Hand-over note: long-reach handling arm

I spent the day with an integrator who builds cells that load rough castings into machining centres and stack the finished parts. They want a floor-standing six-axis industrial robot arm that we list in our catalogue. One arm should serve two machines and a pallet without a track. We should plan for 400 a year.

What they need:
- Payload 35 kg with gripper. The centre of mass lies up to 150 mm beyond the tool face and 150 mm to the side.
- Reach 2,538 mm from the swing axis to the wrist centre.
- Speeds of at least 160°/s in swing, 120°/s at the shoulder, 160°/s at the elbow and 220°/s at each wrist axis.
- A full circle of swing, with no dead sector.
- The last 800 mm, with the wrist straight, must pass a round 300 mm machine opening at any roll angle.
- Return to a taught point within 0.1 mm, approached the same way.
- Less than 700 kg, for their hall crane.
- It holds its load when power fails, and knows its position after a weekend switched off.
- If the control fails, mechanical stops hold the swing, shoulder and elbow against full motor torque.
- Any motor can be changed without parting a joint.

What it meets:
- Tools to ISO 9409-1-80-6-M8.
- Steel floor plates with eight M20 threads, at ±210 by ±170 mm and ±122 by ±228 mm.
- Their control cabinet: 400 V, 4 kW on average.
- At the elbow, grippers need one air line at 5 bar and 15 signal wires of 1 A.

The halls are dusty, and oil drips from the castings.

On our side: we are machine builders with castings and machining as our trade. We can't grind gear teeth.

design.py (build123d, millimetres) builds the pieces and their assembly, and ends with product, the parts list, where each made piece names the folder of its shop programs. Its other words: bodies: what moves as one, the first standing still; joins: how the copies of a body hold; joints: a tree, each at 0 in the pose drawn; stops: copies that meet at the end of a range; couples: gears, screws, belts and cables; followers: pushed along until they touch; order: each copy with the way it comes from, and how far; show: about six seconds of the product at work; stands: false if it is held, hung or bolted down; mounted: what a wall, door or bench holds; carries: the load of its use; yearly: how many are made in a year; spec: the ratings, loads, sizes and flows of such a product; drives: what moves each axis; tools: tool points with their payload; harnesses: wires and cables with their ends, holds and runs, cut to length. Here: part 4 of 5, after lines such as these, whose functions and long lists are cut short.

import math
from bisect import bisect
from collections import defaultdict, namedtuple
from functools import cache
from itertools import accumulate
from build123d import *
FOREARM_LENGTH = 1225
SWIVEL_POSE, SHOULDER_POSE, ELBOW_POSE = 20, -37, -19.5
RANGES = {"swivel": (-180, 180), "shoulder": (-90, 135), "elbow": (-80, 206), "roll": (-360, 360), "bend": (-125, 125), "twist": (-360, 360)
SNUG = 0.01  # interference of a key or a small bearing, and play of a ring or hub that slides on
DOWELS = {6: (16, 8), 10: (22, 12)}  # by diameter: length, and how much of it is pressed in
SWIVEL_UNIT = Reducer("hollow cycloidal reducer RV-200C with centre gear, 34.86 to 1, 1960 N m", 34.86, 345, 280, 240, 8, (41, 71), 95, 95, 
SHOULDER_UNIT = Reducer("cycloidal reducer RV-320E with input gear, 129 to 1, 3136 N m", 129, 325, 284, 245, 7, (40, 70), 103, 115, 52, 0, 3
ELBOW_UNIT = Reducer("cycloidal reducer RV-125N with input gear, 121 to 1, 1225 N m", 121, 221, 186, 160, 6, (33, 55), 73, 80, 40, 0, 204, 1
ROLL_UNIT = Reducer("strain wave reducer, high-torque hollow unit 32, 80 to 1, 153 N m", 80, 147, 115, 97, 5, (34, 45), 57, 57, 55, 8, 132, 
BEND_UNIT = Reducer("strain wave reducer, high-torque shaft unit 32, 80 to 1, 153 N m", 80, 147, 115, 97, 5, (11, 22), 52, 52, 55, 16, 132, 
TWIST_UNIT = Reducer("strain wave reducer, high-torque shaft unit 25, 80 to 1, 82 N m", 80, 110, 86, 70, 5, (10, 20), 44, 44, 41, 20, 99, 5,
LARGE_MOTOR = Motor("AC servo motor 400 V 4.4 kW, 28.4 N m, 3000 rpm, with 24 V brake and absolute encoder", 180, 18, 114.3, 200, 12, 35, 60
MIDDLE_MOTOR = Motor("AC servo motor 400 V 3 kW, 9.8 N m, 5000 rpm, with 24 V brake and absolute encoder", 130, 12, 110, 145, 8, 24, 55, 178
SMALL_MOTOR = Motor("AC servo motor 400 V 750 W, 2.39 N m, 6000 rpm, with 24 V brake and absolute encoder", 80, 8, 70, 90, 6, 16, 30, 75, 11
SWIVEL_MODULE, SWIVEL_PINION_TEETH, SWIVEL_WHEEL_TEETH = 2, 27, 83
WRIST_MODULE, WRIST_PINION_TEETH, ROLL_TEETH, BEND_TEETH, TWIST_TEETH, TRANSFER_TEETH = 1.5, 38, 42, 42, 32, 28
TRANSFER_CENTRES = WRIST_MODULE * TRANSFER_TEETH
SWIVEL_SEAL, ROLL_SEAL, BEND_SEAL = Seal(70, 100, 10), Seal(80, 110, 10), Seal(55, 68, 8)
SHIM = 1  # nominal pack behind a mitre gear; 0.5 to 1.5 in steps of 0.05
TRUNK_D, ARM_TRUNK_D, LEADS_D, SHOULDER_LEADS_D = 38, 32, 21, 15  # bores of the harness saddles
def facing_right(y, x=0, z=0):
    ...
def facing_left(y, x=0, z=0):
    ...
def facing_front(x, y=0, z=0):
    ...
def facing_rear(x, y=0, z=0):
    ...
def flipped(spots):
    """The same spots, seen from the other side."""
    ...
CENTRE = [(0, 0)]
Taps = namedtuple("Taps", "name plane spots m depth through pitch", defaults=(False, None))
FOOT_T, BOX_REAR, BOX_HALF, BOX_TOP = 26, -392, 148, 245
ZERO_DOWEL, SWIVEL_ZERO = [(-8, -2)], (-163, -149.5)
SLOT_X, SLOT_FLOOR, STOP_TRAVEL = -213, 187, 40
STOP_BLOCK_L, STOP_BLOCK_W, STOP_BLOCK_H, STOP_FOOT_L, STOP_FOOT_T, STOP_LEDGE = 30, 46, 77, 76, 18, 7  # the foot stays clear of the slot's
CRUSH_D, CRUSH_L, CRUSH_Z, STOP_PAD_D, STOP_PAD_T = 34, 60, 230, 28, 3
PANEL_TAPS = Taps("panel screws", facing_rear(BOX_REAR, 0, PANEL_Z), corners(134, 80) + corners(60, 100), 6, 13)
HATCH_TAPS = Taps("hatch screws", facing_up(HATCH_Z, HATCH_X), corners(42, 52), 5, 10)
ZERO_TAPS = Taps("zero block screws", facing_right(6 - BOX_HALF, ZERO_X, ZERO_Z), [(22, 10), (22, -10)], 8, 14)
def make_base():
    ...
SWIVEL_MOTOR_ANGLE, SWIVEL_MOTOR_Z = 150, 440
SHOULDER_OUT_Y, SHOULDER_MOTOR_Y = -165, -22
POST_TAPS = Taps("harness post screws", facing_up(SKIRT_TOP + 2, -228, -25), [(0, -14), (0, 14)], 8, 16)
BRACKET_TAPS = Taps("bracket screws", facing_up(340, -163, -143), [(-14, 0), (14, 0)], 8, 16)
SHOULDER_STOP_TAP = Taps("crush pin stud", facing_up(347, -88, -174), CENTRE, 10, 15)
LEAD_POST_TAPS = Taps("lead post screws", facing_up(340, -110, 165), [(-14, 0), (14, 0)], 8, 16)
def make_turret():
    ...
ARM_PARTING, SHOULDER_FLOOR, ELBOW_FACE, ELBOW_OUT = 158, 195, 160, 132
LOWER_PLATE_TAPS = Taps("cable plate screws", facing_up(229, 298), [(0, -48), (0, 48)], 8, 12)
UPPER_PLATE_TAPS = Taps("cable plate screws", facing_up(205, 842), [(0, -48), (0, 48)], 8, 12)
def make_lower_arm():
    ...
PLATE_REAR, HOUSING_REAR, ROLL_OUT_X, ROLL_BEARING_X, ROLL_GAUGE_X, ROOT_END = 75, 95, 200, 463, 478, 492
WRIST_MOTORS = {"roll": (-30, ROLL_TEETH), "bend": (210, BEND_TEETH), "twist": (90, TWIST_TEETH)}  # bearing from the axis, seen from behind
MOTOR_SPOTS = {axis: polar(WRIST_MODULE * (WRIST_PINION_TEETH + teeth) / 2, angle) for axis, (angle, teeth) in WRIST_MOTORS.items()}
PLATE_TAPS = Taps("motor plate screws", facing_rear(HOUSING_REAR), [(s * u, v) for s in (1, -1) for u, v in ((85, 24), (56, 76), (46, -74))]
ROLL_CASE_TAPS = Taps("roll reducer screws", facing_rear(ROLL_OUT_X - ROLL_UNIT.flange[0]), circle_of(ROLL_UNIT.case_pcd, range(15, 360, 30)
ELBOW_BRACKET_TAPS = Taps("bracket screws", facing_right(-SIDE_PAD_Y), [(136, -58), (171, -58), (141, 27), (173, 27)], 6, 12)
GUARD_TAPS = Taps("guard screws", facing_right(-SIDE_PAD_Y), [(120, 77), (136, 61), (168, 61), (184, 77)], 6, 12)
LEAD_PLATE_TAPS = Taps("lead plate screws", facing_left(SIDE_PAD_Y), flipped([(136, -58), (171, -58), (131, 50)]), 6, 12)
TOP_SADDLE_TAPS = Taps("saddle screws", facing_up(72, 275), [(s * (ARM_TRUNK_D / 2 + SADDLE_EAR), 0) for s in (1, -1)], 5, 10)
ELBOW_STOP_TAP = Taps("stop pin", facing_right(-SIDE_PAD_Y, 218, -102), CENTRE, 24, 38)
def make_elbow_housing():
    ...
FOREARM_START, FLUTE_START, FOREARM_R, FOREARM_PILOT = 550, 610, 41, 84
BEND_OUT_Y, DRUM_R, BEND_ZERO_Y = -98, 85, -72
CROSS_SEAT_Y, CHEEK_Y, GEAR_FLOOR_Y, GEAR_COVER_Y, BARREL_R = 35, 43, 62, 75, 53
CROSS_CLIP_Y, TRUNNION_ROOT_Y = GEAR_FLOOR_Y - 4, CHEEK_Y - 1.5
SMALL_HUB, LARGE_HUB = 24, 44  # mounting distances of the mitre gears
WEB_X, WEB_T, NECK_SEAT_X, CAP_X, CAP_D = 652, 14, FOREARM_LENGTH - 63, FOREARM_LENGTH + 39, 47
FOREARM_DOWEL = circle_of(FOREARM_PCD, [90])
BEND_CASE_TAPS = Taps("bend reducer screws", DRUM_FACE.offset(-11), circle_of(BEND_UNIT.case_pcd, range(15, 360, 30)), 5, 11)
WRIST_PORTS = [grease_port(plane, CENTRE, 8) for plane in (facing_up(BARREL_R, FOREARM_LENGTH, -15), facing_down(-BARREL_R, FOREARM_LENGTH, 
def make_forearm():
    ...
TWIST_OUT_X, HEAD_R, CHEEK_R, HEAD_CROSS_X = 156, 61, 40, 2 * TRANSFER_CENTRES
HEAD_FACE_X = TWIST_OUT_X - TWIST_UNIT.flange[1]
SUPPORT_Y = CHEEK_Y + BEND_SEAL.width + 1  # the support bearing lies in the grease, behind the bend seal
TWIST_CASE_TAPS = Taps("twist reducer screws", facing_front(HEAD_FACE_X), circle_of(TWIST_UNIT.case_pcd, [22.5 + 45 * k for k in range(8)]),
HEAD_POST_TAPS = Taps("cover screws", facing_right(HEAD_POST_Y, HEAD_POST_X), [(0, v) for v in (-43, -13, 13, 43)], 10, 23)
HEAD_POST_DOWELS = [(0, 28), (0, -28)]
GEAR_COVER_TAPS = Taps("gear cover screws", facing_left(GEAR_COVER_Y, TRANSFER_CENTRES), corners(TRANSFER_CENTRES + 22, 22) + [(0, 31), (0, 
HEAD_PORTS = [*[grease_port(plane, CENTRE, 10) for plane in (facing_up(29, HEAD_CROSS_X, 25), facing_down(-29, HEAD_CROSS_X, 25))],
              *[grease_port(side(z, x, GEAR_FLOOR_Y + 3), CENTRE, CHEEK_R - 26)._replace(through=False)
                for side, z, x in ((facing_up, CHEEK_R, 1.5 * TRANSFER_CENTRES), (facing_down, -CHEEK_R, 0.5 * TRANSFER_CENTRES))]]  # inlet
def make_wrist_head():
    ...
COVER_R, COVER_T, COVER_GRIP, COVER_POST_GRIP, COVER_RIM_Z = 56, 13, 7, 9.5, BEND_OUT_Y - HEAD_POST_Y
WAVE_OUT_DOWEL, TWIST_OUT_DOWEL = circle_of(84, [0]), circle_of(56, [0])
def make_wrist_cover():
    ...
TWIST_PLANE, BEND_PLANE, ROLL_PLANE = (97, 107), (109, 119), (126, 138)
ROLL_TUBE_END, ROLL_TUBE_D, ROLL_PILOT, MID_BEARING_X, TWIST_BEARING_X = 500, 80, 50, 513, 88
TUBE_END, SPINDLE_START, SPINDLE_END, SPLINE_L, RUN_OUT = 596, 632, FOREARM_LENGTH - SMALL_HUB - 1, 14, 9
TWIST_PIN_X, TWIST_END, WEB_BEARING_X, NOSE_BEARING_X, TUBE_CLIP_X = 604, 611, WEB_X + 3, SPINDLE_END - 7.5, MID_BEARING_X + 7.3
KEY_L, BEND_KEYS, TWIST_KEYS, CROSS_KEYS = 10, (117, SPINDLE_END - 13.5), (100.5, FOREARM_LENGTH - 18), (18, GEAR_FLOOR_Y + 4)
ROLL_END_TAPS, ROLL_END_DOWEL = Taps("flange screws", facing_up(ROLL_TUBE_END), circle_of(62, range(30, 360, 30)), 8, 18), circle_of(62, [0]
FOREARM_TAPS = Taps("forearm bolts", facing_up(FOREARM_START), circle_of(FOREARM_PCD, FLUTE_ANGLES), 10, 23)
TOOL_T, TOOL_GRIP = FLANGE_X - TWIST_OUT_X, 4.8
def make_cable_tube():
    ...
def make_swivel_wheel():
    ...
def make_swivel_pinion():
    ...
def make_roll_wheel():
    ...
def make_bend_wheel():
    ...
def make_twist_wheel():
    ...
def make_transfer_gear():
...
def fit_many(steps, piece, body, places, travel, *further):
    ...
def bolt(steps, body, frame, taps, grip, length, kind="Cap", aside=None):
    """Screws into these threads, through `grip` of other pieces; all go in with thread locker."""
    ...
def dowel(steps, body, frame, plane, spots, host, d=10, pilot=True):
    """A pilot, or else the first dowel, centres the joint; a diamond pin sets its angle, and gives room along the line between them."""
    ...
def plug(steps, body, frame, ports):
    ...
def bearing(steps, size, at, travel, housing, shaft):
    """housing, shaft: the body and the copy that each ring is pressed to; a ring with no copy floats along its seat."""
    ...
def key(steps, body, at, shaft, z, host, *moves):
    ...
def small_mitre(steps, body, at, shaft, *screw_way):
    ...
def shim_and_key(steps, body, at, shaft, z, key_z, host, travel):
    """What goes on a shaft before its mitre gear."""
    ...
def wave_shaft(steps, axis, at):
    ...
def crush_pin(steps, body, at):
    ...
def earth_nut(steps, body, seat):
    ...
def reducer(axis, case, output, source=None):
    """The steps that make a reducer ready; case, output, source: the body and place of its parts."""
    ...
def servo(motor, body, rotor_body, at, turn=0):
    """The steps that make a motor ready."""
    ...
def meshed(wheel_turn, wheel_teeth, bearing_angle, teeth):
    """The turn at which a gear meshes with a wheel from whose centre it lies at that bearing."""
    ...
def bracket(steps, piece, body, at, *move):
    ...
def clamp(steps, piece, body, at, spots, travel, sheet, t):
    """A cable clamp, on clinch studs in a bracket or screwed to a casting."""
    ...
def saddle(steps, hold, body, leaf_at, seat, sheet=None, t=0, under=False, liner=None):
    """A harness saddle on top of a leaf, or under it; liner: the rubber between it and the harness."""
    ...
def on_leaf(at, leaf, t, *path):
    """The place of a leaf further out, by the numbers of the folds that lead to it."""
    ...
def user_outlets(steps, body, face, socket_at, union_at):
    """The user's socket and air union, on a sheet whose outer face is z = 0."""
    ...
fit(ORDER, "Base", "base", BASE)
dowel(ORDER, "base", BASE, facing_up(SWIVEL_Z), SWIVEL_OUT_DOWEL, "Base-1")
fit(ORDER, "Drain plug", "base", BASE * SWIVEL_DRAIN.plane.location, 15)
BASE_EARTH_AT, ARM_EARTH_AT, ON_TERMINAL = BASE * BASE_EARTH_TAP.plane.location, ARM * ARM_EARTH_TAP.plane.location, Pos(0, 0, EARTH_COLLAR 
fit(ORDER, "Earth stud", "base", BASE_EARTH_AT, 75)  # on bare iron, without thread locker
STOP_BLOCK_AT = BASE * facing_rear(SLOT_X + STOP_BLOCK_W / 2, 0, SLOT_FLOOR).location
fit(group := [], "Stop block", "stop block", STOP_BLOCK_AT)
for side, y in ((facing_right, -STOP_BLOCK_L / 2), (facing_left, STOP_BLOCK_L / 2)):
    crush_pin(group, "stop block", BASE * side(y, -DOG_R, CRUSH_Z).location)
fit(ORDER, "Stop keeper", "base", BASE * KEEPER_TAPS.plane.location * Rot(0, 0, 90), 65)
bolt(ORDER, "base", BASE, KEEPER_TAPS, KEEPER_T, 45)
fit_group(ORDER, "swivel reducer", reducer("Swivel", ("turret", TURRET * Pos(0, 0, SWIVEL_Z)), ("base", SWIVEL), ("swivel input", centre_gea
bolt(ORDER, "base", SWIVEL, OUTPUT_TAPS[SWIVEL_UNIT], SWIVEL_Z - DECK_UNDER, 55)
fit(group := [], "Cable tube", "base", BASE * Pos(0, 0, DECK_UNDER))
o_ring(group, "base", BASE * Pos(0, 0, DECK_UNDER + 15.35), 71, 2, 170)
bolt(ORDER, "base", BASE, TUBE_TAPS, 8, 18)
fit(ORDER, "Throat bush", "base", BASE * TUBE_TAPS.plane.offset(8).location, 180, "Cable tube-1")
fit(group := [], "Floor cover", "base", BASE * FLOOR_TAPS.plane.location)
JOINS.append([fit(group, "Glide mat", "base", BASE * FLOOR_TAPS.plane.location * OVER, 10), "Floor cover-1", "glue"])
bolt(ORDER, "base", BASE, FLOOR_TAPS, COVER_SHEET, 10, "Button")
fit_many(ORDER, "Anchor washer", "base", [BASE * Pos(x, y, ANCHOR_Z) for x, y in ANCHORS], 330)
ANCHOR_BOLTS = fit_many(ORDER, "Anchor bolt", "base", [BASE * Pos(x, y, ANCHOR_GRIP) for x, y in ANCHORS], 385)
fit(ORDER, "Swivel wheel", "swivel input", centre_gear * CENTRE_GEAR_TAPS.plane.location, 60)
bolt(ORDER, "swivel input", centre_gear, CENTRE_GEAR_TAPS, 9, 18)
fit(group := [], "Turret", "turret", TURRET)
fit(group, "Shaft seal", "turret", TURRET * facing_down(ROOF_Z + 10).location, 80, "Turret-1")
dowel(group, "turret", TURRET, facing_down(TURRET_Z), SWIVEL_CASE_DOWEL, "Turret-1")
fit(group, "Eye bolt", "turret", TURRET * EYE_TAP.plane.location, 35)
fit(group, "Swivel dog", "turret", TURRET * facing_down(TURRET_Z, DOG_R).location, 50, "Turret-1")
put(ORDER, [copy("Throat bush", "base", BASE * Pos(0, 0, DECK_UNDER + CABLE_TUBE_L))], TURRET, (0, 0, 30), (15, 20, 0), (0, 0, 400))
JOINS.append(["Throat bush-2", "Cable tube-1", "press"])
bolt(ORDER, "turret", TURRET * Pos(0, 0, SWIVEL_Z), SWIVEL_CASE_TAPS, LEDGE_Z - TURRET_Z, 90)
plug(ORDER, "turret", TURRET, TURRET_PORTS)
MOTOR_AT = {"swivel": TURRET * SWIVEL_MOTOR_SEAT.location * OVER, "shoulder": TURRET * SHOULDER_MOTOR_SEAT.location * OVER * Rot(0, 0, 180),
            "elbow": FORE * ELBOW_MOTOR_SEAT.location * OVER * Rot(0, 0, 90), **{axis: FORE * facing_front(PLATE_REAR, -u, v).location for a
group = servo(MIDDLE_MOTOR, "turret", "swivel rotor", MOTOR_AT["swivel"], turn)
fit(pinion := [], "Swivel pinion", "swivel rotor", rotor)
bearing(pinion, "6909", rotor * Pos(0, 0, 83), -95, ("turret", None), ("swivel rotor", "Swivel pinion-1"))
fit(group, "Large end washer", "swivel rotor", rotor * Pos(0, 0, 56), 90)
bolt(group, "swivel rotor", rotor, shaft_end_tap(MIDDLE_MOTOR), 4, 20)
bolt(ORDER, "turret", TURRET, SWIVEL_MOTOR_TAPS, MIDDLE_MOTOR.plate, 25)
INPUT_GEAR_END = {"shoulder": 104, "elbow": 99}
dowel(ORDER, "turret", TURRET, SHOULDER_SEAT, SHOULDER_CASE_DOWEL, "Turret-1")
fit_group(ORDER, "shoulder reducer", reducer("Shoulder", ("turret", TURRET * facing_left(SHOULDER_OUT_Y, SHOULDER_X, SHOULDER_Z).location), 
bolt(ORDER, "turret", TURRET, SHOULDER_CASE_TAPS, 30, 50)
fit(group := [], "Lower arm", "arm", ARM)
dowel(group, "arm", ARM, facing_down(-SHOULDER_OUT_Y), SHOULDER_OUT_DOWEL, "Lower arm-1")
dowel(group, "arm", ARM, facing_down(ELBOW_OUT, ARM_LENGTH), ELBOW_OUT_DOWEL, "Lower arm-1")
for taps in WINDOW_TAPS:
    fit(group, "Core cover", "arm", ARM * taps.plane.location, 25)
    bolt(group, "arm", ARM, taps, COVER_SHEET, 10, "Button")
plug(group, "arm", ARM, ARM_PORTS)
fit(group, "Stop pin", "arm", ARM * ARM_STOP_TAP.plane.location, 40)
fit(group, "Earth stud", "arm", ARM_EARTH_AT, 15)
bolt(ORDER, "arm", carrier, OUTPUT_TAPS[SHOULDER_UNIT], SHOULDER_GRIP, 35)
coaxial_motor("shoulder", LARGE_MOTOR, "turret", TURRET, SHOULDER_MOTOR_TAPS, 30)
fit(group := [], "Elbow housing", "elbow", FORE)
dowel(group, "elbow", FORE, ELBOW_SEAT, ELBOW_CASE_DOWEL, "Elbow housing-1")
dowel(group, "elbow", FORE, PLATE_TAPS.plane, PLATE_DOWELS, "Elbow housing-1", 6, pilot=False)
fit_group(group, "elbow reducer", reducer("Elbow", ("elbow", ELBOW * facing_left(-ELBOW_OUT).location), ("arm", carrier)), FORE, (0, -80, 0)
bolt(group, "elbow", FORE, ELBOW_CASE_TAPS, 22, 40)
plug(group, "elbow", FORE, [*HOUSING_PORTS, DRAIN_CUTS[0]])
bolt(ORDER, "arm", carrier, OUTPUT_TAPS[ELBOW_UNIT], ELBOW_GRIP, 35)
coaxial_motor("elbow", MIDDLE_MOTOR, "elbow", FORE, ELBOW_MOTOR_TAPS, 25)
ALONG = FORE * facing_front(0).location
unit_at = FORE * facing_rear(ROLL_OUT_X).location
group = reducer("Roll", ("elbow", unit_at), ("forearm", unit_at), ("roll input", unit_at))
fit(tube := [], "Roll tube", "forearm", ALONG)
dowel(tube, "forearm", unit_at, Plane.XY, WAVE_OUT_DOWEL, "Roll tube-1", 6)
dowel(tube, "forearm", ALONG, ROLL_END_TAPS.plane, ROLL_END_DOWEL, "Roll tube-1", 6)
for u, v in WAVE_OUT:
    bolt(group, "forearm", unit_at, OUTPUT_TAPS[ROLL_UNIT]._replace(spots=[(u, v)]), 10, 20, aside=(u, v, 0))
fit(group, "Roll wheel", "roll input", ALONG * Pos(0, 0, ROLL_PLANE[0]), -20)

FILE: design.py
bolt(group, "roll input", unit_at, ROLL_INPUT_TAPS, 12, 20)
fit_group(ORDER, "roll reducer", group, FORE, (-430, 0, 0))
bolt(ORDER, "elbow", FORE, ROLL_CASE_TAPS, 11, 20)
bearing(ORDER, "6916", ALONG * Pos(0, 0, ROLL_BEARING_X), 50, ("elbow", None), ("forearm", "Roll tube-1"))
fit(ORDER, "Roll seal", "elbow", FORE * facing_rear(ROOT_END - 1.5).location, -30, "Elbow housing-1")
fit(group := [], "Roll flange", "forearm", ALONG)
bearing(group, "6805", ALONG * Pos(0, 0, MID_BEARING_X), 50, ("forearm", "Roll flange-1"), ("bend shaft", None))
dowel(group, "forearm", ALONG, FOREARM_TAPS.plane, FOREARM_DOWEL, "Roll flange-1", 6)
fit_group(ORDER, "roll flange", group, FORE, (20, 0, 0))
bolt(ORDER, "forearm", ALONG, ROLL_END_TAPS, 20, 35)

# ---- the rear shafts get their wheels and bearings on the bench press, and slide in from behind
SHAFTS = ALONG * Rot(0, 0, 180)
TWIST_TURN = Rot(0, 0, 90)  # so the set screw of its mitre gear faces the open drum
TWIST_LINE = SHAFTS * TWIST_TURN


def on_shaft(x):
    return SHAFTS * Pos(0, 0, x)


fit(group := [], "Bend tube", "bend shaft", SHAFTS)
bearing(group, "6804", on_shaft(ROLL_PLANE[0]), -30, ("roll input", None), ("bend shaft", "Bend tube-1"))
key(group, "bend shaft", SHAFTS, 20, BEND_KEYS[0], "Bend tube-1")
fit(group, "Bend wheel", "bend shaft", on_shaft(BEND_PLANE[0]), -25, "Bend tube-1")
bearing(group, "6700", on_shaft(TUBE_END - 4), 10, ("bend shaft", "Bend tube-1"), ("twist shaft", None))
fit_group(ORDER, "bend tube", group, FORE, (-520, 0, 0))
fit(ORDER, "Shaft circlip", "bend shaft", on_shaft(TUBE_CLIP_X), 85)
fit(group := [], "Twist shaft", "twist shaft", TWIST_LINE)
key(group, "twist shaft", TWIST_LINE, 10, TWIST_KEYS[0], "Twist shaft-1")
fit(group, "Twist wheel", "twist shaft", on_shaft(TWIST_PLANE[0]) * TWIST_TURN, -25, "Twist shaft-1")
fit_group(ORDER, "twist shaft", group, FORE, (-530, 0, 0))
fit(ORDER, "Twist coupling", "twist shaft", TWIST_LINE, 20)
fit(ORDER, "Spring pin", "twist shaft", TWIST_LINE * facing_front(-7, 0, TWIST_PIN_X).location, 20, "Twist shaft-1")
put(group := [], [copy("Motor plate", "elbow", FORE)], FORE)
bearing(group, "6900", ALONG * Pos(0, 0, TWIST_BEARING_X), 20, ("elbow", "Motor plate-1"), ("twist shaft", None))
fit_group(ORDER, "motor plate", group, FORE, (-30, 0, 0))  # on liquid gasket
bolt(ORDER, "elbow", FORE, PLATE_TAPS, 13, 25)
fit(ORDER, "Bend coupling", "bend shaft", SHAFTS, 60)

# ---- forearm and wrist are built on the bench; each spindle stands on its rear end while its mitre gear is pressed on through the cap's seat
CROSS_TURN, BEND_TURN = 180 / MITRES["Small mitre gear"][1], 180 / MITRES["Large mitre gear"][1]
CROSS_AT = [WRIST * facing_left(0, x).location * Rot(0, 0, CROSS_TURN) for x in (0, HEAD_CROSS_X)]


def cross_shaft(steps, body, at, housing):
    shaft = fit(cartridge := [], "Cross shaft", body, at)
    for z, travel in ((CROSS_SEAT_Y, -40), (CROSS_CLIP_Y - 9, 40)):
        bearing(cartridge, "6904", at * Pos(0, 0, z), travel, housing, (body, shaft))
    shim_and_key(cartridge, body, at, 10, SMALL_HUB, CROSS_KEYS[0], shaft, -20)
    small_mitre(cartridge, body, at, shaft)
    key(cartridge, body, at, 10, CROSS_KEYS[1], shaft)
    fit_group(steps, body, cartridge, at, (0, 0, 70))
    fit(steps, "Circlip", housing[0], at * Pos(0, 0, CROSS_CLIP_Y), 25)


fit(wrist := [], "Forearm", "forearm", FORE)
plug(wrist, "forearm", FORE, WRIST_PORTS)
fit(wrist, "Seal sleeve", "forearm", WRIST * facing_left(0).location, 30, "Forearm-1")
for x in (NECK_SEAT_X, NECK_SEAT_X + 7):
    bearing(wrist, "6805", on_shaft(x), 130, ("forearm", "Forearm-1"), ("bend shaft", None))
fit(wrist, "Circlip", "forearm", on_shaft(NECK_SEAT_X + 14), 115)
fit(group := [], "Bend spindle", "bend shaft", SHAFTS)
bearing(group, "6805", on_shaft(WEB_BEARING_X), -35, ("forearm", None), ("bend shaft", "Bend spindle-1"))
bearing(group, "6701", on_shaft(SPINDLE_START), -10, ("bend shaft", "Bend spindle-1"), ("twist shaft", None))
fit_group(wrist, "bend spindle", group, FORE, (-660, 0, 0))
fit(wrist, "Bend setting ring", "bend shaft", on_shaft(NECK_SEAT_X + 14), 115)
key(wrist, "bend shaft", SHAFTS, 25, BEND_KEYS[1], "Bend spindle-1", (100, 0, 0))
put(wrist, [copy("Large mitre gear", "bend shaft", WRIST * facing_rear(0).location)], WRIST, (30, 0, 0), (0, -130, 0))
JOINS.append(["Large mitre gear-1", "Bend spindle-1", "press"])
fit(group := [], "Twist spindle", "twist shaft", TWIST_LINE)
bearing(group, "6800", on_shaft(NOSE_BEARING_X), 25, ("bend shaft", None), ("twist shaft", "Twist spindle-1"))
fit(group, "Twist setting ring", "twist shaft", on_shaft(NOSE_BEARING_X + 5), 20)
key(group, "twist shaft", TWIST_LINE, 10, TWIST_KEYS[1], "Twist spindle-1")
fit_group(wrist, "twist spindle", group, FORE, (680, 0, 0))
fit(wrist, "Snap ring", "bend shaft", on_shaft(NOSE_BEARING_X + 5), 90)
small_mitre(wrist, "twist shaft", TWIST_LINE * Pos(0, 0, FOREARM_LENGTH) * OVER, "Twist spindle-1", (0, 3, 4), (0, 0, 90))
fit(wrist, "Sealing cap", "forearm", on_shaft(CAP_X), 25, "Forearm-1")
cross_shaft(wrist, "centre cross shaft", CROSS_AT[0], ("forearm", "Forearm-1"))
bend_at = WRIST * facing_left(BEND_OUT_Y).location
group = reducer("Bend", ("forearm", bend_at), ("head", bend_at), ("bend input", input_at := bend_at * Rot(0, 0, -BEND_TURN)))
wave_shaft(group, "Bend", input_at)
fit(group, "Large mitre gear", "bend input", WRIST * facing_right(0).location * Rot(0, 0, BEND_TURN), -30, "Bend reducer input-1")
fit_group(wrist, "bend reducer", group, WRIST, (0, -80, 0))
bolt(wrist, "forearm", FORE, BEND_CASE_TAPS, 11, 20)
fit(head := [], "Wrist head", "head", WRIST)
plug(head, "head", WRIST, HEAD_PORTS)
bearing(head, "6810", WRIST * facing_left(SUPPORT_Y).location, -25, ("head", "Wrist head-1"), ("forearm", None))
fit(head, "Bend seal", "head", WRIST * facing_left(CHEEK_Y).location, -20, "Wrist head-1")
dowel(head, "head", WRIST, HEAD_POST_TAPS.plane, HEAD_POST_DOWELS, "Wrist head-1", pilot=False)
cross_shaft(head, "head cross shaft", CROSS_AT[1], ("head", "Wrist head-1"))
idler_at = WRIST * facing_left(GEAR_FLOOR_Y + 1, TRANSFER_CENTRES).location * Rot(0, 0, meshed(CROSS_TURN, TRANSFER_TEETH, 0, TRANSFER_TEETH))
fit(head, "Idler pin", "head", idler_at * Pos(0, 0, -8.5), 30, "Wrist head-1")
twist_at = WRIST * facing_rear(TWIST_OUT_X).location
group = reducer("Twist", ("head", twist_at), ("flange", twist_at), ("twist input", input_at := twist_at * Rot(0, 0, 180)))
wave_shaft(group, "Twist", input_at)
small_mitre(group, "twist input", WRIST * facing_front(HEAD_CROSS_X).location, "Twist reducer input-1")
fit_group(head, "twist reducer", group, WRIST, (60, 0, 0))
bolt(head, "head", WRIST, TWIST_CASE_TAPS, 10, 20)
fit(group := [], "Tool flange", "flange", WRIST * facing_front(TWIST_OUT_X).location)
dowel(group, "flange", twist_at, Plane.XY, TWIST_OUT_DOWEL, "Tool flange-1", 6)
fit_group(head, "tool flange", group, WRIST, (20, 0, 0))
bolt(head, "flange", twist_at, OUTPUT_TAPS[TWIST_UNIT], TOOL_GRIP, 16)
fit_group(wrist, "wrist head", head, WRIST, (0, GEAR_COVER_Y - CHEEK_Y + 3, 0), (130, 0, 0))
fit(group := [], "Wrist cover", "head", WRIST * facing_right(BEND_OUT_Y).location)
dowel(group, "head", bend_at, Plane.XY, WAVE_OUT_DOWEL, "Wrist cover-1", 6)
fit_group(wrist, "wrist cover", group, WRIST, (0, -20, 0))
bolt(wrist, "head", bend_at, OUTPUT_TAPS[BEND_UNIT], COVER_GRIP, 16)
bolt(wrist, "head", WRIST, HEAD_POST_TAPS, COVER_POST_GRIP, 30)
for k, body in enumerate(("centre cross shaft", "head cross shaft")):
    fit(wrist, "Transfer gear", body, CROSS_AT[k] * Pos(0, 0, GEAR_FLOOR_Y + 1), 25, f"Cross shaft-{k + 1}")
fit(wrist, "Thrust washer", "head", idler_at * Pos(0, 0, -1.5), 25)
fit(group := [], "Idler gear", "idler", idler_at)
fit(group, "Needle bearing", "idler", idler_at, 20, "Idler gear-1")
fit_group(wrist, "idler", group, idler_at, (0, 0, 25))
fit(wrist, "Thrust washer", "head", idler_at * Pos(0, 0, 10.2), 10)
fit(wrist, "Gear cover", "head", WRIST * GEAR_COVER_TAPS.plane.location, 15)  # on liquid gasket
bolt(wrist, "head", WRIST, GEAR_COVER_TAPS, COVER_SHEET, 8, "Button")
fit_group(ORDER, "forearm", wrist, FORE, (120, 0, 0))  # the bend spline enters first, then the twist spline, the dowel and the pilot
for spot in FOREARM_TAPS.spots:
    bolt(ORDER, "forearm", ALONG, FOREARM_TAPS._replace(spots=[spot]), FLUTE_START - FOREARM_START, 80, aside=(*spot, 0))

# ---- wrist motors
for axis, (angle, teeth) in WRIST_MOTORS.items():
    turn, body = meshed(0, teeth, 180 - angle, WRIST_PINION_TEETH), f"{axis} rotor"
    rotor = MOTOR_AT[axis] * Rot(0, 0, turn)
    group = servo(SMALL_MOTOR, "elbow", body, MOTOR_AT[axis], turn)
    fit(group, f"{axis.title()} pinion", body, rotor, 35)
    fit(group, "Small end washer", body, rotor * Pos(0, 0, SMALL_MOTOR.shaft_length + 1), 40)
    bolt(group, body, rotor, shaft_end_tap(SMALL_MOTOR), 3, 12)
    fit_group(ORDER, f"{axis} motor", group, FORE, (-80, 0, 0))
    bolt(ORDER, "elbow", FORE, WRIST_MOTOR_TAPS[axis], SMALL_MOTOR.plate, 20)

# ---- brackets and stops
POST_AT, BRACKET_AT, LEAD_POST_AT = (TURRET * facing_right(y).location for y in (POST_Y, BRACKET_Y, LEAD_POST_Y))
for piece, at, taps in (("Harness post", POST_AT, POST_TAPS), ("Turret bracket", BRACKET_AT, BRACKET_TAPS), ("Lead post", LEAD_POST_AT, LEAD_POST_TAPS)):
    bracket(ORDER, piece, "turret", at, 0, 20, 0)
    bolt(ORDER, "turret", TURRET, taps, POST_SHEET, 20)
LOWER_PLATE_AT, UPPER_PLATE_AT = (ARM * taps.plane.location for taps in (LOWER_PLATE_TAPS, UPPER_PLATE_TAPS))
ELBOW_BRACKET_AT, LEAD_PLATE_AT = (FORE * taps.plane.location for taps in (ELBOW_BRACKET_TAPS, LEAD_PLATE_TAPS))
for piece, body, frame, taps in (("Lower cable plate", "arm", ARM, LOWER_PLATE_TAPS), ("Upper cable plate", "arm", ARM, UPPER_PLATE_TAPS), ("Elbow bracket", "elbow", FORE, ELBOW_BRACKET_TAPS),
                                 ("Cable guard", "elbow", FORE, GUARD_TAPS), ("Lead plate", "elbow", FORE, LEAD_PLATE_TAPS)):
    bracket(ORDER, piece, body, frame * taps.plane.location, 0, 0, 30)
    bolt(ORDER, body, frame, taps, BRACKET_SHEET, 14, "Button")
fit(ORDER, "Stop pin", "elbow", FORE * ELBOW_STOP_TAP.plane.offset(BRACKET_SHEET).location, 40)
crush_pin(ORDER, "turret", TURRET * SHOULDER_STOP_TAP.plane.location)
ORDER.append({"put": [copy("Swivel boot", "turret", TURRET)], "in_place": "threaded"})  # folded flat, it is drawn through between motor and drum
JOINS.append(["Swivel boot-1", "Turret-1", "glue"])
ELBOW_OUTLETS_AT = on_leaf(LEAD_PLATE_AT, LEAD_PLATE, BRACKET_SHEET, 0) * OVER
user_outlets(ORDER, "elbow", ELBOW_OUTLETS_AT, *flipped([ELBOW_SOCKET_AT, ELBOW_UNION_AT]))
fit(ORDER, "Panel gasket", "base", BASE * PANEL_TAPS.plane.location, 20)
dowel(ORDER, "base", BASE, ZERO_TAPS.plane, ZERO_DOWEL, "Base-1", pilot=False)
fit(ORDER, "Zero block", "base", BASE * ZERO_TAPS.plane.location, 30)
bolt(ORDER, "base", BASE, ZERO_TAPS, 8, 20)

# ---- connector panel
PANEL_AT = BASE * PANEL_TAPS.plane.offset(GASKET_GAP).location
PANEL_FACE = PANEL_AT * Pos(0, 0, BRACKET_SHEET)
SHELF_AT = BASE * Pos(BOX_REAR - GASKET_GAP + 2 * BRACKET_SHEET, 0, SHELF_Z)
fit(panel := [], "Connector panel", "base", PANEL_AT)
fit_many(panel, "Main socket", "base", [PANEL_FACE * Pos(*spot) for spot in MAIN_SOCKETS], 30)
bolt(panel, "base", PANEL_AT, SOCKET_TAPS, 4, 8, "Button")
user_outlets(panel, "base", PANEL_FACE, USER_SOCKET_AT, AIR_UNION_AT)
fit(panel, "Earth stud", "base", PANEL_EARTH_AT := PANEL_AT * Pos(*EARTH_AT) * OVER, 15)
for seat in (PANEL_FACE * Pos(*EARTH_AT), PANEL_EARTH_AT * ON_TERMINAL):  # one washer bites into the panel, the other into the ring terminal
    earth_nut(panel, "base", seat)
bracket(panel, "Harness shelf", "base", SHELF_AT, 30, 0, 0)
bolt(panel, "base", PANEL_AT, SHELF_SCREWS, BRACKET_SHEET, 16, "Button")
fit_many(panel, "Lock nut M6", "base", [at * OVER for at in spots_of(PANEL_AT, SHELF_SCREWS, -BRACKET_SHEET)], 12)
saddle(panel, "shelf", "base", SHELF_AT, SHELF_SADDLE, "Harness shelf", BRACKET_SHEET)
fit_group(ORDER, "connector panel", panel, GROUND, (-160, 0, 0))
bolt(ORDER, "base", BASE, PANEL_TAPS, GASKET_GAP + BRACKET_SHEET, 16, "Button")
earth_nut(ORDER, "base", BASE_EARTH_AT * ON_TERMINAL)
earth_nut(ORDER, "arm", ARM_EARTH_AT * ON_TERMINAL)

# ---- saddles
saddle(ORDER, "post", "turret", POST_AT, POST_SADDLE, "Harness post", POST_SHEET, liner="Swivel boot-1")
clamp_at = POST_AT * Pos(*POST_CLAMP, POST_SHEET)
HOLDS["post clamp"] = {"by": clamp(ORDER, "Loop clamp", "turret", clamp_at, CENTRE, 20, "Harness post", POST_SHEET),
                       "at": point(clamp_at, -LOOP_REACH, 0, ARM_TRUNK_D / 2 + SADDLE_T), "along": way(clamp_at, 0, -1, 0)}
saddle(ORDER, "lead post", "turret", LEAD_POST_AT, LEAD_POST_SADDLE, "Lead post", POST_SHEET, under=True)
saddle(ORDER, "bracket", "turret", BRACKET_AT, BRACKET_SADDLE, "Turret bracket", POST_SHEET, under=True)
saddle(ORDER, "lower", "arm", on_leaf(LOWER_PLATE_AT, LOWER_CABLE_PLATE, BRACKET_SHEET, 0, 0), LOWER_SADDLE, "Lower cable plate", BRACKET_SHEET)
saddle(ORDER, "upper", "arm", on_leaf(UPPER_PLATE_AT, UPPER_CABLE_PLATE, BRACKET_SHEET, 0, 0), UPPER_SADDLE, "Upper cable plate", BRACKET_SHEET)
saddle(ORDER, "elbow", "elbow", on_leaf(ELBOW_BRACKET_AT, ELBOW_BRACKET, BRACKET_SHEET, 0, 0), ELBOW_SADDLE, "Elbow bracket", BRACKET_SHEET)
saddle(ORDER, "top", "elbow", FORE * TOP_SADDLE_TAPS.plane.location, Saddle(0, 0, 90, ARM_TRUNK_D))
saddle(ORDER, "far", "elbow", LEAD_PLATE_AT, FAR_SADDLE, "Lead plate", BRACKET_SHEET)
saddle(ORDER, "leads", "elbow", LEAD_PLATE_AT, LEADS_SADDLE, "Lead plate", BRACKET_SHEET)

# ---- the hatch lifts out with the battery board under it
put(ORDER, [copy("Hatch gasket", "base", BASE * HATCH_TAPS.plane.location)], GROUND, (0, 0, 4), (-130, 0, 0))

HATCH_AT = BASE * HATCH_TAPS.plane.offset(GASKET_GAP).location
board_at = HATCH_AT * Pos(0, 0, COVER_SHEET - STANDOFF_L) * OVER
fit(group := [], "Hatch", "base", HATCH_AT)
JOINS.extend([name, "Hatch-1", "press"] for name in fit_many(group, "Standoff", "base", [board_at * Pos(u, v, -STANDOFF_L) for u, v in BOARD_HOLES], -15))
fit(group, "Battery board", "base", board_at, 20)
bolt(group, "base", board_at, Taps("board", Plane.XY, BOARD_HOLES, 3, STANDOFF_L), BOARD_T, 8)
fit_group(ORDER, "hatch", group, GROUND, (0, 0, 4), (-6, 0, 0), (0, 0, 28), (-130, 0, 0))
bolt(ORDER, "base", BASE, HATCH_TAPS, GASKET_GAP + COVER_SHEET, 12, "Button")

# ================================================================ motion
X, Y, Z = (1, 0, 0), (0, 1, 0), (0, 0, 1)
# The ranges are the controller's. Past them the swivel's stop block brings a crush pin to the slot's end at -182 and 182; the arm meets its crush pin at -91, and its stop pin
# the turret's toe at 137; the elbow's stop pin meets the arm's pads at -83 and 210. The stops hold the drives' peak torque, and are changed after a crash.
POSE = {"swivel": SWIVEL_POSE, "shoulder": SHOULDER_POSE, "elbow": ELBOW_POSE}


def hinge(name, on, moves, at, axis):
    limits = {"range": [end - POSE.get(name, 0) for end in RANGES[name]]} if name in RANGES else {}
    return {"name": name, "type": "hinge", "on": on, "moves": moves, "at": at.position, "axis": way(at, *axis), **limits}


def gear_pair(follows, drive, ratio, *between, **more):
    return {"follows": follows, "drive": drive, "ratio": ratio, "between": between, **more}


def unit_pair(axis, follows, sign):
    return gear_pair(follows, axis.lower(), sign * UNITS[axis].ratio, f"{axis} reducer input-1", f"{axis} reducer output-1", unit=True)


JOINTS = [
    hinge("swivel", "base", "turret", SWIVEL * Pos(0, 0, 45), Z),
    hinge("shoulder", "turret", "arm", SHOULDER * Pos(0, SHOULDER_OUT_Y + 55, 0), Y),
    hinge("elbow", "arm", "elbow", ELBOW * Pos(0, 40 - ELBOW_OUT, 0), (0, -1, 0)),
    hinge("roll", "elbow", "forearm", FORE * Pos(ROLL_BEARING_X + 8, 0, 0), X),
    hinge("bend", "forearm", "head", WRIST, Y),
    hinge("twist", "head", "flange", WRIST * Pos(HEAD_FACE_X, 0, 0), X),
    hinge("swivel input", "turret", "swivel input", SWIVEL * Pos(0, 0, 82), Z),
    hinge("swivel rotor", "turret", "swivel rotor", MOTOR_AT["swivel"], (0, 0, -1)),
    hinge("shoulder rotor", "turret", "shoulder rotor", MOTOR_AT["shoulder"], (0, 0, -1)),
    hinge("elbow rotor", "elbow", "elbow rotor", MOTOR_AT["elbow"], Z),
    hinge("roll input", "elbow", "roll input", FORE * Pos(ROLL_OUT_X - 30, 0, 0), X),
    hinge("bend input", "forearm", "bend input", WRIST * Pos(0, BEND_OUT_Y + 34, 0), Y),
    hinge("bend shaft", "forearm", "bend shaft", FORE * Pos(NECK_SEAT_X + 7, 0, 0), X),
    hinge("twist input", "head", "twist input", WRIST * Pos(TWIST_OUT_X - 32, 0, 0), X),
    hinge("head cross shaft", "head", "head cross shaft", WRIST * Pos(HEAD_CROSS_X, CROSS_SEAT_Y + 9, 0), Y),
    hinge("idler", "head", "idler", WRIST * Pos(TRANSFER_CENTRES, GEAR_FLOOR_Y + 6, 0), Y),
    hinge("centre cross shaft", "forearm", "centre cross shaft", WRIST * Pos(0, CROSS_SEAT_Y + 9, 0), Y),
    hinge("twist shaft", "forearm", "twist shaft", FORE * Pos(NOSE_BEARING_X + 2.5, 0, 0), X),
    *[hinge(f"{axis} rotor", "elbow", f"{axis} rotor", MOTOR_AT[axis], Z) for axis in WRIST_MOTORS],
    {"name": "stop block", "type": "slide", "on": "base", "moves": "stop block", "at": point(STOP_BLOCK_AT, 0, STOP_FOOT_T / 2, STOP_BLOCK_W / 2), "axis": Y, "range": [-STOP_TRAVEL, STOP_TRAVEL]},
]
STOPS = [{"joint": "stop block", "at": side * STOP_TRAVEL, "between": [f"Stop pad-{k}", "Base-1"]} for k, side in ((1, -1), (2, 1))]
FOLLOWERS = [{"joint": "stop block", "between": ["Stop block-1", "Swivel dog-1"], "pushed": True}]
# Each gear follows its own axis here; the bend and twist rotors also turn with the roll, and the twist train with the bend
COUPLES = [
    unit_pair("Swivel", "swivel input", -1),
    gear_pair("swivel rotor", "swivel input", -SWIVEL_WHEEL_TEETH / SWIVEL_PINION_TEETH, "Swivel pinion-1", "Swivel wheel-1"),
    unit_pair("Shoulder", "shoulder rotor", 1),
    unit_pair("Elbow", "elbow rotor", -1),
    unit_pair("Roll", "roll input", -1),
    gear_pair("roll rotor", "roll input", -ROLL_TEETH / WRIST_PINION_TEETH, "Roll pinion-1", "Roll wheel-1"),
    unit_pair("Bend", "bend input", -1),
    gear_pair("bend shaft", "bend input", -1, "Large mitre gear-1", "Large mitre gear-2"),
    gear_pair("bend rotor", "bend shaft", -BEND_TEETH / WRIST_PINION_TEETH, "Bend pinion-1", "Bend wheel-1"),
    unit_pair("Twist", "twist input", -1),
    gear_pair("head cross shaft", "twist input", -1, "Small mitre gear-3", "Small mitre gear-4"),
    gear_pair("idler", "head cross shaft", -1, "Idler gear-1", "Transfer gear-2"),
    gear_pair("centre cross shaft", "idler", -1, "Transfer gear-1", "Idler gear-1"),
    gear_pair("twist shaft", "centre cross shaft", 1, "Small mitre gear-1", "Small mitre gear-2"),
    gear_pair("twist rotor", "twist shaft", -TWIST_TEETH / WRIST_PINION_TEETH, "Twist pinion-1", "Twist wheel-1"),
]
# Motor, its copy, rated and peak torque at the joint (motor x ratio x efficiency, or the reducer's rating where that is less), speed
AXES = {"swivel": (MIDDLE_MOTOR, 1, 840, 2500, 180), "shoulder": (LARGE_MOTOR, 1, 3100, 7700, 139.5), "elbow": (MIDDLE_MOTOR, 2, 1000, 3000, 178),
        "roll": (SMALL_MOTOR, 1, 147, 390, 250), "bend": (SMALL_MOTOR, 2, 147, 390, 250), "twist": (SMALL_MOTOR, 3, 82, 178, 360)}
COUPLED = {"bend": {"with": "roll"}, "twist": {"with": "bend"}}  # the twist motor turns with the roll as well
DRIVES = [{"joint": axis, "by": [f"{MOTORS[motor]} stator-{k}", f"{MOTORS[motor]} rotor-{k}"], "rated": rated, "peak": peak, "speed": speed, "brake": True, **COUPLED.get(axis, {})}
          for axis, (motor, k, rated, peak, speed) in AXES.items()]
SHOW = [
    {"move": {"swivel": -55, "shoulder": 62, "elbow": 12, "roll": 0, "bend": 60, "twist": 0}, "seconds": 1.4},
    {"move": {"swivel": -55, "shoulder": 80, "elbow": 8, "roll": 0, "bend": 38, "twist": 90}, "seconds": 0.7},
    {"move": {"swivel": -30, "shoulder": 35, "elbow": 25, "roll": 0, "bend": 98, "twist": 90}, "seconds": 0.9},
    {"move": {"swivel": 130, "shoulder": 60, "elbow": 45, "roll": 90, "bend": -45, "twist": -120}, "seconds": 1.7},
    {"move": dict.fromkeys(RANGES, 0), "seconds": 1.5},
]


# ================================================================ wiring
# The drives, the brake supply and the two-channel stop circuit are in the cabinet; the harness starts at the base's sockets.
#   400 V three-phase from one servo amplifier an axis, Main socket-1: swivel and elbow 9 A (peak 27) and shoulder 16 A (peak 40) on its 40 A pins 1 to 9,
#     each wrist axis 2.2 A (peak 6) on its 16 A pins 10 to 18
#   24 V from one brake output an axis, Main socket-1, pins 19 to 30, to the motor's plug: 1 A, wrist 0.3 A
#   5 V, 0.15 A for each encoder, and its serial data by a screened pair, Main socket-2, one module an axis
#   3.6 V from the battery board to each encoder, by a second screened pair, 30 microamperes while the cabinet is off
#   17 user wires of 1 A and one air line of 5 bar, from the panel to the elbow
#   Protective earth to a stud each on panel, base and lower arm, and to each motor, whose bare flange bonds turret or elbow housing
# The harness is of loose, greased, fine-stranded cores and thin screened cables, which bear 430 degrees of twist a metre or more, and flexing on a radius of 35
MOTOR_WIRES = {LARGE_MOTOR: ("M40 6", 6, 16, 1), MIDDLE_MOTOR: ("M23 6", 4, 9, 1), SMALL_MOTOR: ("M12 power 6", 1, 2.2, 0.3)}  # plug, mm2, motor and brake amps
MOTOR_PINS = {**dict.fromkeys((LARGE_MOTOR, SMALL_MOTOR), (1, 2, 3, 4, 5, "PE")), MIDDLE_MOTOR: (1, 2, 6, 4, 5, "PE")}  # 5+PE inserts: U, V, W, brake, brake return, and the leading earth contact
USER_CABLES = [*[(pin, pin + 1) for pin in range(1, 15, 2)], (15, 16, 17)]  # the pins of each
PAIR_D, HOSE_D, PALE_SLEEVE = 4.5, 8, "white sleeve"


def wire_end(on, by, at, **more):
    return {"on": on, "by": by, "at": at.position, "out": way(at, *Z), **more}


def panel_end(sheet, socket, by, at, depth, **more):
    """The crimp side of a bulkhead socket."""
    return wire_end(sheet, by, at * Pos(0, 0, -depth) * OVER, drawn=socket, **more)


def earth_end(stud, at, out, **more):
    return {"on": stud, "by": "ring M6", "at": point(at, 0, 0, EARTH_COLLAR), "out": way(at, *out), "row": way(at, *Z), **more}


def core(mm2, colour):
    return f"{mm2} mm2 flex 600 V {colour}"


def led(frame, *points):
    return [point(frame, *p) for p in points]


def sleeved(*via, cover="black sleeve"):
    return {"via": list(via), "cover": cover}


ENDS = {
    "power": panel_end("Connector panel-1", "Main socket-1", "heavy-duty 42", PANEL_FACE * Pos(*MAIN_SOCKETS[0]), 16, amps=40, keyed="coding pins"),
    "signal": panel_end("Connector panel-1", "Main socket-2", "heavy-duty 48", PANEL_FACE * Pos(*MAIN_SOCKETS[1]), 16, amps=16, keyed="coding pins"),
    "user in": panel_end("Connector panel-1", "User socket-2", "M23 17", PANEL_FACE * Pos(*USER_SOCKET_AT), 18),
    "user out": panel_end("Lead plate-1", "User socket-1", "M23 17", ELBOW_OUTLETS_AT * Pos(*flipped([ELBOW_SOCKET_AT])[0]), 18, fitted_in_place=True),
    "air in": wire_end("Air union-2", "fitting", PANEL_FACE * Pos(*AIR_UNION_AT, -20) * OVER),
    "air out": wire_end("Air union-1", "fitting", ELBOW_OUTLETS_AT * Pos(*flipped([ELBOW_UNION_AT])[0], -20) * OVER),
    "base earth": earth_end("Earth stud-1", BASE_EARTH_AT, (-1, 0, 0), after="@connector panel"),
    "arm earth": earth_end("Earth stud-2", ARM_EARTH_AT, (-1, 0, 0)),
    "panel earth": earth_end("Earth stud-3", PANEL_EARTH_AT, X),
    "battery": {"board": "Battery board-1", "ref": "J1"},
}
# PE1 to PE9 are the terminals of the power socket's earth bar, which is one with its leading earth contact: the six motors, then the three studs
WIRES = [["PE", f"power.PE{n}", f"{end} earth.1", core(mm2, "green-yellow")] for n, end, mm2 in ((7, "panel", 6), (8, "base", 6), (9, "arm", 4))]
CABLES = [*[{"kind": f"{len(pins)}x0.2 screened torsion robot cable", "d": PAIR_D, "from": "user in", "to": "user out", "cores": [[f"USER{k}", str(k), str(k), "black", 1] for k in pins]} for pins in USER_CABLES],
          {"kind": "white PU hose 8x5.5", "d": HOSE_D, "from": "air in", "to": "air out"}]
for k, (axis, (motor, number, *_)) in enumerate(AXES.items()):
    plug_size, mm2, amps, brake_amps = MOTOR_WIRES[motor]
    power, encoder = (MOTOR_AT[axis] * mouth.location for mouth in motor_sockets(motor))
    ENDS[f"{axis} motor"] = wire_end(f"{MOTORS[motor]} {'encoder' if motor == SMALL_MOTOR else 'brake'}-{number}", plug_size, power, keyed="axis label")
    ENDS[f"{axis} encoder"] = wire_end(f"{MOTORS[motor]} encoder-{number}", "M12 8", encoder, keyed="axis label")
    n = k + 1
    cores = [(f"U{n}", core(mm2, "brown"), amps), (f"V{n}", core(mm2, "black"), amps), (f"W{n}", core(mm2, "grey"), amps),
             (f"BRAKE{n}", core(0.75, "white"), brake_amps), (f"BRAKE{n}_0V", core(0.75, "blue"), brake_amps), ("PE", core(mm2, "green-yellow"), 0)]
    pins = zip((3 * k + 1, 3 * k + 2, 3 * k + 3, 2 * k + 19, 2 * k + 20, f"PE{n}"), MOTOR_PINS[motor])
    WIRES += [[net, f"power.{at_socket}", f"{axis} motor.{at_motor}", *rest] for (at_socket, at_motor), (net, *rest) in zip(pins, cores)]
    WIRES += [[f"ENC{n}_{rail}", f"signal.{8 * k + pin}", f"{axis} encoder.{pin}", core(0.5, colour), 0.15] for pin, rail, colour in ((1, "5V", "red"), (2, "0V", "black"))]
    cores = [(f"DATA{n}_P", "blue", 0.02), (f"DATA{n}_N", "white", 0.02), (f"BAT{n}", "orange", 0.001), ("GND", "brown", 0.001)]
    CABLES += [{"kind": "2x0.2 screened twisted pair torsion robot cable", "d": PAIR_D, "from": "signal", "to": f"{axis} encoder",
                "cores": [[net, str(8 * k + pin), str(pin), *rest] for pin, (net, *rest) in enumerate(pair, first)]} for first, pair in ((3, cores[:2]), (5, cores[2:]))]
    WIRES += [[net, f"battery.{2 * k + pin}", f"signal.{8 * k + 4 + pin}", f"AWG24 flex {colour}", load] for pin, (net, colour, load) in enumerate(cores[2:], 1)]  # in twin-wire contacts
ENDS["swivel motor"]["exit"] = (0, 0, -1)
ENDS["swivel encoder"]["exit"] = way(TURRET * Rot(0, 0, SWIVEL_MOTOR_ANGLE), 0, 1, -1).normalized()
HOLDS["turret fork"] = {"at": point(TURRET, -292, 22, 510), "along": way(TURRET, 0.3, 1, 0).normalized()}  # a loose breakout
WRIST_LEADS = {"roll": (375, 330), "bend": (360, 360), "twist": (350, 335)}  # free lengths to motor and encoder
SWIVEL_SWEEP = [(-190, 0, 105), (-125, 0, 50), (-50, 0, 32), (15, 0, 70), (8, 0, 150), (0, 0, 240), (0, 0, 330)]
RUNS = [
    *[sleeved(end, length, "shelf") for end, length in (("power", 124), ("signal", 130), ("user in", 164))],
    sleeved("battery", 230, "signal"),
    *[[end, length, "shelf"] for end, length in (("air in", 180), ("panel earth", 195))],
    ["base earth", 160, "power"],
    sleeved("shelf", 930, *led(BASE, *SWIVEL_SWEEP), *[point(TURRET, *boot_plane(*row[:3]).origin) for row in BOOT_ROWS[2:-2]], "post", cover="grey sleeve"),
    sleeved("post", 165, "turret fork"),
    sleeved("turret fork", 205, "swivel motor"),
    sleeved("turret fork", 360, *led(TURRET, (-235, 125, 545), (-170, 155, 620)), "swivel encoder"),
    sleeved("turret fork", 270, *led(TURRET, (-235, 160, 515)), "lead post"),
    sleeved("lead post", 88, "shoulder motor"),
    sleeved("lead post", 180, "shoulder encoder"),
    sleeved("post", 136, "post clamp", 335, *led(TURRET, (-280, -170, 345), (-205, -248, 374)), "bracket", cover=PALE_SLEEVE),
    sleeved("bracket", 612, *led(TURRET, (11, -256, 430), (121, -258, 479), (133, -260, 551), (60, -262, 680)), "lower", cover=PALE_SLEEVE),
    sleeved("lower", 551, "upper", cover=PALE_SLEEVE),
    ["lower", 130, "arm earth"],
    sleeved("upper", 620, *led(ARM, (908, 41, 235), (988, 67, 232), (1062, 48, 228)), "elbow", cover=PALE_SLEEVE),
    sleeved("elbow", 372, *led(FORE, (280, -180, -20), (290, -90, 60)), "top", cover=PALE_SLEEVE),
    sleeved("top", 320, *led(FORE, (250, 110, 70), (170, 130, 30)), "far", cover=PALE_SLEEVE),
    sleeved("far", 190, "elbow motor"),
    sleeved("far", 265, "elbow encoder"),
    sleeved("far", 165, "user out"),
    ["far", 170, "air out"],
    sleeved("far", 168, "leads"),
    *[sleeved("leads", length, *led(FORE, (-160, 122, -40), (-205, 55 - u / 2, v / 2)), f"{axis} {end}")
      for axis, (u, v) in MOTOR_SPOTS.items() for end, length in zip(("motor", "encoder"), WRIST_LEADS[axis])],
]
AIR_LINE = {"of": "air", "bar": 5, "bore": 5, **{side: ENDS[f"air {side}"]["at"] - 33 * ENDS[f"air {side}"]["out"] for side in ("in", "out")}}
# The harness is threaded first; its tail gets its sockets, earth nut and saddle outside the base, and goes in with the panel
HARNESSES = [{"name": "Manipulator", "after": "Zero block-1", "ends": ENDS, "holds": HOLDS, "runs": RUNS, "wires": WIRES, "cables": CABLES}]


def copies(piece, shape):
    return [at * shape for at in PLACES[piece]]


if __name__ == "__main__":
    assembly = Compound(children=[
        *copies("Base", make_base()),  # Base
        *copies("Dowel 10x22", make_ring(0, 10, DOWELS[10][0])),  # Dowel 10x22
        *copies("Diamond pin 10x22", make_diamond_pin(10)),  # Diamond pin 10x22
        *copies("Drain plug", make_set_screw(14, 10)),  # Drain plug
        *copies("Crush pin stud", make_set_screw(10, CRUSH_STUD_L)),  # Crush pin stud
        *copies("Crush pin", make_crush_pin()),  # Crush pin
        *copies("Stop pad", make_ring(0, STOP_PAD_D, STOP_PAD_T)),  # Stop pad
        *copies("Stop keeper", make_stop_keeper()),  # Stop keeper
        *copies("Cap screw M10x45", make_cap_screw(10, 45)),  # Cap screw M10x45
        *copies("Stop block", make_stop_block()),  # Stop block
        *copies("Swivel reducer case", make_reducer_case(SWIVEL_UNIT)),  # Swivel reducer case
        *copies("Swivel reducer output", make_reducer_output(SWIVEL_UNIT)),  # Swivel reducer output
        *copies("Swivel reducer input", make_centre_gear()),  # Swivel reducer input
        *copies("O ring 275x3", make_o_ring(275, 3)),  # O ring 275x3
        *copies("O ring 140x3", make_o_ring(140, 3)),  # O ring 140x3
        *copies("Cap screw M16x55", make_cap_screw(16, 55)),  # Cap screw M16x55
        *copies("Cable tube", make_cable_tube()),  # Cable tube
        *copies("O ring 71x2", make_o_ring(71, 2)),  # O ring 71x2
        *copies("Cap screw M6x18", make_cap_screw(6, 18)),  # Cap screw M6x18
        *copies("Anchor washer", make_ring(21, 37, 3)),  # Anchor washer
        *copies("Anchor bolt", make_anchor_bolt()),  # Anchor bolt
        *copies("Swivel wheel", make_swivel_wheel()),  # Swivel wheel
        *copies("Turret", make_turret()),  # Turret
        *copies("Shaft seal", make_shaft_seal(SWIVEL_SEAL)),  # Shaft seal
        *copies("Eye bolt", make_eye_bolt()),  # Eye bolt
        *copies("Throat bush", make_throat_bush()),  # Throat bush
        *copies("Floor cover", make_floor_cover()),  # Floor cover
        *copies("Glide mat", make_glide_mat()),  # Glide mat
        *copies("Swivel dog", make_swivel_dog()),  # Swivel dog
        *copies("Cap screw M12x90", make_cap_screw(12, 90)),  # Cap screw M12x90
        *copies("Grease plug", make_set_screw(10, 8)),  # Grease plug
        *copies("Middle motor stator", make_motor_stator(MIDDLE_MOTOR)),  # Middle motor stator
        *copies("Middle motor brake", make_motor_brake(MIDDLE_MOTOR)),  # Middle motor brake
        *copies("Middle motor encoder", make_motor_encoder(MIDDLE_MOTOR)),  # Middle motor encoder
        *copies("Middle motor rotor", make_motor_rotor(MIDDLE_MOTOR)),  # Middle motor rotor
        *copies("O ring 112x2", make_o_ring(112, 2)),  # O ring 112x2
        *copies("Swivel pinion", make_swivel_pinion()),  # Swivel pinion
        *copies("Bearing 6909 outer ring", make_outer_ring("6909")),  # Bearing 6909 outer ring
        *copies("Bearing 6909 inner ring", make_inner_ring("6909")),  # Bearing 6909 inner ring
        *copies("Large end washer", make_ring(9, 28, 3)),  # Large end washer
        *copies("Cap screw M8x20", make_cap_screw(8, 20)),  # Cap screw M8x20
        *copies("Cap screw M8x25", make_cap_screw(8, 25)),  # Cap screw M8x25
        *copies("Shoulder reducer case", make_reducer_case(SHOULDER_UNIT)),  # Shoulder reducer case
        *copies("Shoulder reducer output", make_reducer_output(SHOULDER_UNIT)),  # Shoulder reducer output
        *copies("O ring 279x3", make_o_ring(279, 3)),  # O ring 279x3
        *copies("O ring 128x3", make_o_ring(128, 3)),  # O ring 128x3
        *copies("Cap screw M12x50", make_cap_screw(12, 50)),  # Cap screw M12x50
        *copies("Lower arm", make_lower_arm()),  # Lower arm

        *copies("Core cover", make_core_cover()),  # Core cover
        *copies("Button screw M5x10", make_button_screw(5, 10)),  # Button screw M5x10
        *copies("Cap screw M12x35", make_cap_screw(12, 35)),  # Cap screw M12x35
        *copies("Large motor stator", make_motor_stator(LARGE_MOTOR)),  # Large motor stator
        *copies("Large motor brake", make_motor_brake(LARGE_MOTOR)),  # Large motor brake
        *copies("Large motor encoder", make_motor_encoder(LARGE_MOTOR)),  # Large motor encoder
        *copies("Large motor rotor", make_motor_rotor(LARGE_MOTOR)),  # Large motor rotor
        *copies("O ring 116.3x2", make_o_ring(116.3, 2)),  # O ring 116.3x2
        *copies("Shoulder reducer input", make_input_gear(SHOULDER_UNIT, LARGE_MOTOR, INPUT_GEAR_END["shoulder"])),  # Shoulder reducer input
        *copies("Cap screw M8x60", make_cap_screw(8, 60)),  # Cap screw M8x60
        *copies("Cap screw M12x30", make_cap_screw(12, 30)),  # Cap screw M12x30
        *copies("Elbow housing", make_elbow_housing()),  # Elbow housing
        *copies("Dowel 6x16", make_ring(0, 6, DOWELS[6][0])),  # Dowel 6x16
        *copies("Diamond pin 6x16", make_diamond_pin(6)),  # Diamond pin 6x16
        *copies("Elbow reducer case", make_reducer_case(ELBOW_UNIT)),  # Elbow reducer case
        *copies("Elbow reducer output", make_reducer_output(ELBOW_UNIT)),  # Elbow reducer output
        *copies("O ring 181x3", make_o_ring(181, 3)),  # O ring 181x3
        *copies("O ring 70x3", make_o_ring(70, 3)),  # O ring 70x3
        *copies("Cap screw M10x40", make_cap_screw(10, 40)),  # Cap screw M10x40
        *copies("Cap screw M10x35", make_cap_screw(10, 35)),  # Cap screw M10x35
        *copies("Elbow reducer input", make_input_gear(ELBOW_UNIT, MIDDLE_MOTOR, INPUT_GEAR_END["elbow"])),  # Elbow reducer input
        *copies("Roll reducer case", make_reducer_case(ROLL_UNIT)),  # Roll reducer case
        *copies("Roll reducer output", make_reducer_output(ROLL_UNIT)),  # Roll reducer output
        *copies("Roll reducer input", make_roll_wave_generator()),  # Roll reducer input
        *copies("Roll tube", make_roll_tube()),  # Roll tube
        *copies("Cap screw M5x20", make_cap_screw(5, 20)),  # Cap screw M5x20
        *copies("Roll wheel", make_roll_wheel()),  # Roll wheel
        *copies("Cap screw M4x20", make_cap_screw(4, 20)),  # Cap screw M4x20
        *copies("Bearing 6916 outer ring", make_outer_ring("6916")),  # Bearing 6916 outer ring
        *copies("Bearing 6916 inner ring", make_inner_ring("6916")),  # Bearing 6916 inner ring
        *copies("Roll seal", make_shaft_seal(ROLL_SEAL)),  # Roll seal
        *copies("Roll flange", make_roll_flange()),  # Roll flange
        *copies("Bearing 6805 outer ring", make_outer_ring("6805")),  # Bearing 6805 outer ring
        *copies("Bearing 6805 inner ring", make_inner_ring("6805")),  # Bearing 6805 inner ring
        *copies("Cap screw M8x35", make_cap_screw(8, 35)),  # Cap screw M8x35
        *copies("Forearm", make_forearm()),  # Forearm
        *copies("Cap screw M10x80", make_cap_screw(10, 80)),  # Cap screw M10x80
        *copies("Bearing 6904 outer ring", make_outer_ring("6904")),  # Bearing 6904 outer ring
        *copies("Bearing 6904 inner ring", make_inner_ring("6904")),  # Bearing 6904 inner ring
        *copies("Bend spindle", make_bend_spindle()),  # Bend spindle
        *copies("Key 4x10", make_key(20, KEY_L)),  # Key 4x10
        *copies("Large mitre gear", make_mitre_gear(*MITRES["Large mitre gear"])),  # Large mitre gear
        *copies("Bend tube", make_bend_tube()),  # Bend tube
        *copies("Bend coupling", make_bend_coupling()),  # Bend coupling
        *copies("Twist shaft", make_twist_shaft()),  # Twist shaft
        *copies("Twist coupling", make_twist_coupling()),  # Twist coupling
        *copies("Twist spindle", make_twist_spindle()),  # Twist spindle
        *copies("Bend setting ring", make_bend_setting_ring()),  # Bend setting ring
        *copies("Twist setting ring", make_twist_setting_ring()),  # Twist setting ring
        *copies("Bearing 6700 outer ring", make_outer_ring("6700")),  # Bearing 6700 outer ring
        *copies("Bearing 6700 inner ring", make_inner_ring("6700")),  # Bearing 6700 inner ring
        *copies("Bearing 6701 outer ring", make_outer_ring("6701")),  # Bearing 6701 outer ring
        *copies("Bearing 6701 inner ring", make_inner_ring("6701")),  # Bearing 6701 inner ring
        *copies("Bearing 6800 outer ring", make_outer_ring("6800")),  # Bearing 6800 outer ring
        *copies("Bearing 6800 inner ring", make_inner_ring("6800")),  # Bearing 6800 inner ring
        *copies("Shaft circlip", make_circlip(23.9, 28.7, 1.2, (0, -0.6), 4)),  # Shaft circlip
        *copies("Snap ring", make_circlip(16.1, 19.6, 1, (0, 0), 4)),  # Snap ring
        *copies("Thrust washer", make_ring(10.1, 18, 1.5)),  # Thrust washer
        *copies("Needle bearing", make_ring(10.04, 14, 10)),  # Needle bearing
        *copies("Spring pin", make_ring(1.8, 3, 14)),  # Spring pin
        *copies("Key 3x10", make_key(10, KEY_L)),  # Key 3x10
        *copies("Small mitre gear", make_mitre_gear(*MITRES["Small mitre gear"])),  # Small mitre gear
        *copies("Set screw", make_set_screw(4, 5)),  # Set screw
        *copies("Sealing cap", make_sealing_cap()),  # Sealing cap
        *copies("Cross shaft", make_cross_shaft()),  # Cross shaft
        *copies("Circlip", make_circlip(33, 39, 1.5, (0.7, 0), 7)),  # Circlip
        *copies("Bend reducer case", make_reducer_case(BEND_UNIT)),  # Bend reducer case
        *copies("Bend reducer output", make_reducer_output(BEND_UNIT)),  # Bend reducer output
        *copies("Bend reducer input", make_wave_generator(BEND_UNIT)),  # Bend reducer input
        *copies("O ring 110x3", make_o_ring(110, 3)),  # O ring 110x3
        *copies("Shim pack 10", make_ring(10.1, 16, SHIM)),  # Shim pack 10
        *copies("Shim pack 25", make_ring(25.1, 35, SHIM)),  # Shim pack 25
        *copies("Seal sleeve", make_seal_sleeve()),  # Seal sleeve
        *copies("Bend seal", make_shaft_seal(BEND_SEAL)),  # Bend seal
        *copies("Wrist head", make_wrist_head()),  # Wrist head
        *copies("Idler pin", make_ring(0, 10 + SNUG, 20)),  # Idler pin
        *copies("Twist reducer case", make_reducer_case(TWIST_UNIT)),  # Twist reducer case
        *copies("Twist reducer output", make_reducer_output(TWIST_UNIT)),  # Twist reducer output
        *copies("Twist reducer input", make_wave_generator(TWIST_UNIT)),  # Twist reducer input
        *copies("O ring 81x3", make_o_ring(81, 3)),  # O ring 81x3
        *copies("Tool flange", make_tool_flange()),  # Tool flange
        *copies("Cap screw M8x16", make_cap_screw(8, 16)),  # Cap screw M8x16
        *copies("Bearing 6810 outer ring", make_outer_ring("6810")),  # Bearing 6810 outer ring
        *copies("Bearing 6810 inner ring", make_inner_ring("6810")),  # Bearing 6810 inner ring
        *copies("Wrist cover", make_wrist_cover()),  # Wrist cover
        *copies("Cap screw M5x16", make_cap_screw(5, 16)),  # Cap screw M5x16
        *copies("Cap screw M10x30", make_cap_screw(10, 30)),  # Cap screw M10x30
        *copies("Transfer gear", make_transfer_gear()),  # Transfer gear
        *copies("Idler gear", make_idler_gear()),  # Idler gear
        *copies("Gear cover", make_gear_cover()),  # Gear cover
        *copies("Button screw M4x8", make_button_screw(4, 8)),  # Button screw M4x8
        *copies("Bearing 6804 outer ring", make_outer_ring("6804")),  # Bearing 6804 outer ring
        *copies("Bearing 6804 inner ring", make_inner_ring("6804")),  # Bearing 6804 inner ring
        *copies("Bend wheel", make_bend_wheel()),  # Bend wheel
        *copies("Twist wheel", make_twist_wheel()),  # Twist wheel
        *copies("Motor plate", make_motor_plate()),  # Motor plate
        *copies("Bearing 6900 outer ring", make_outer_ring("6900")),  # Bearing 6900 outer ring
        *copies("Bearing 6900 inner ring", make_inner_ring("6900")),  # Bearing 6900 inner ring
        *copies("Cap screw M6x25", make_cap_screw(6, 25)),  # Cap screw M6x25
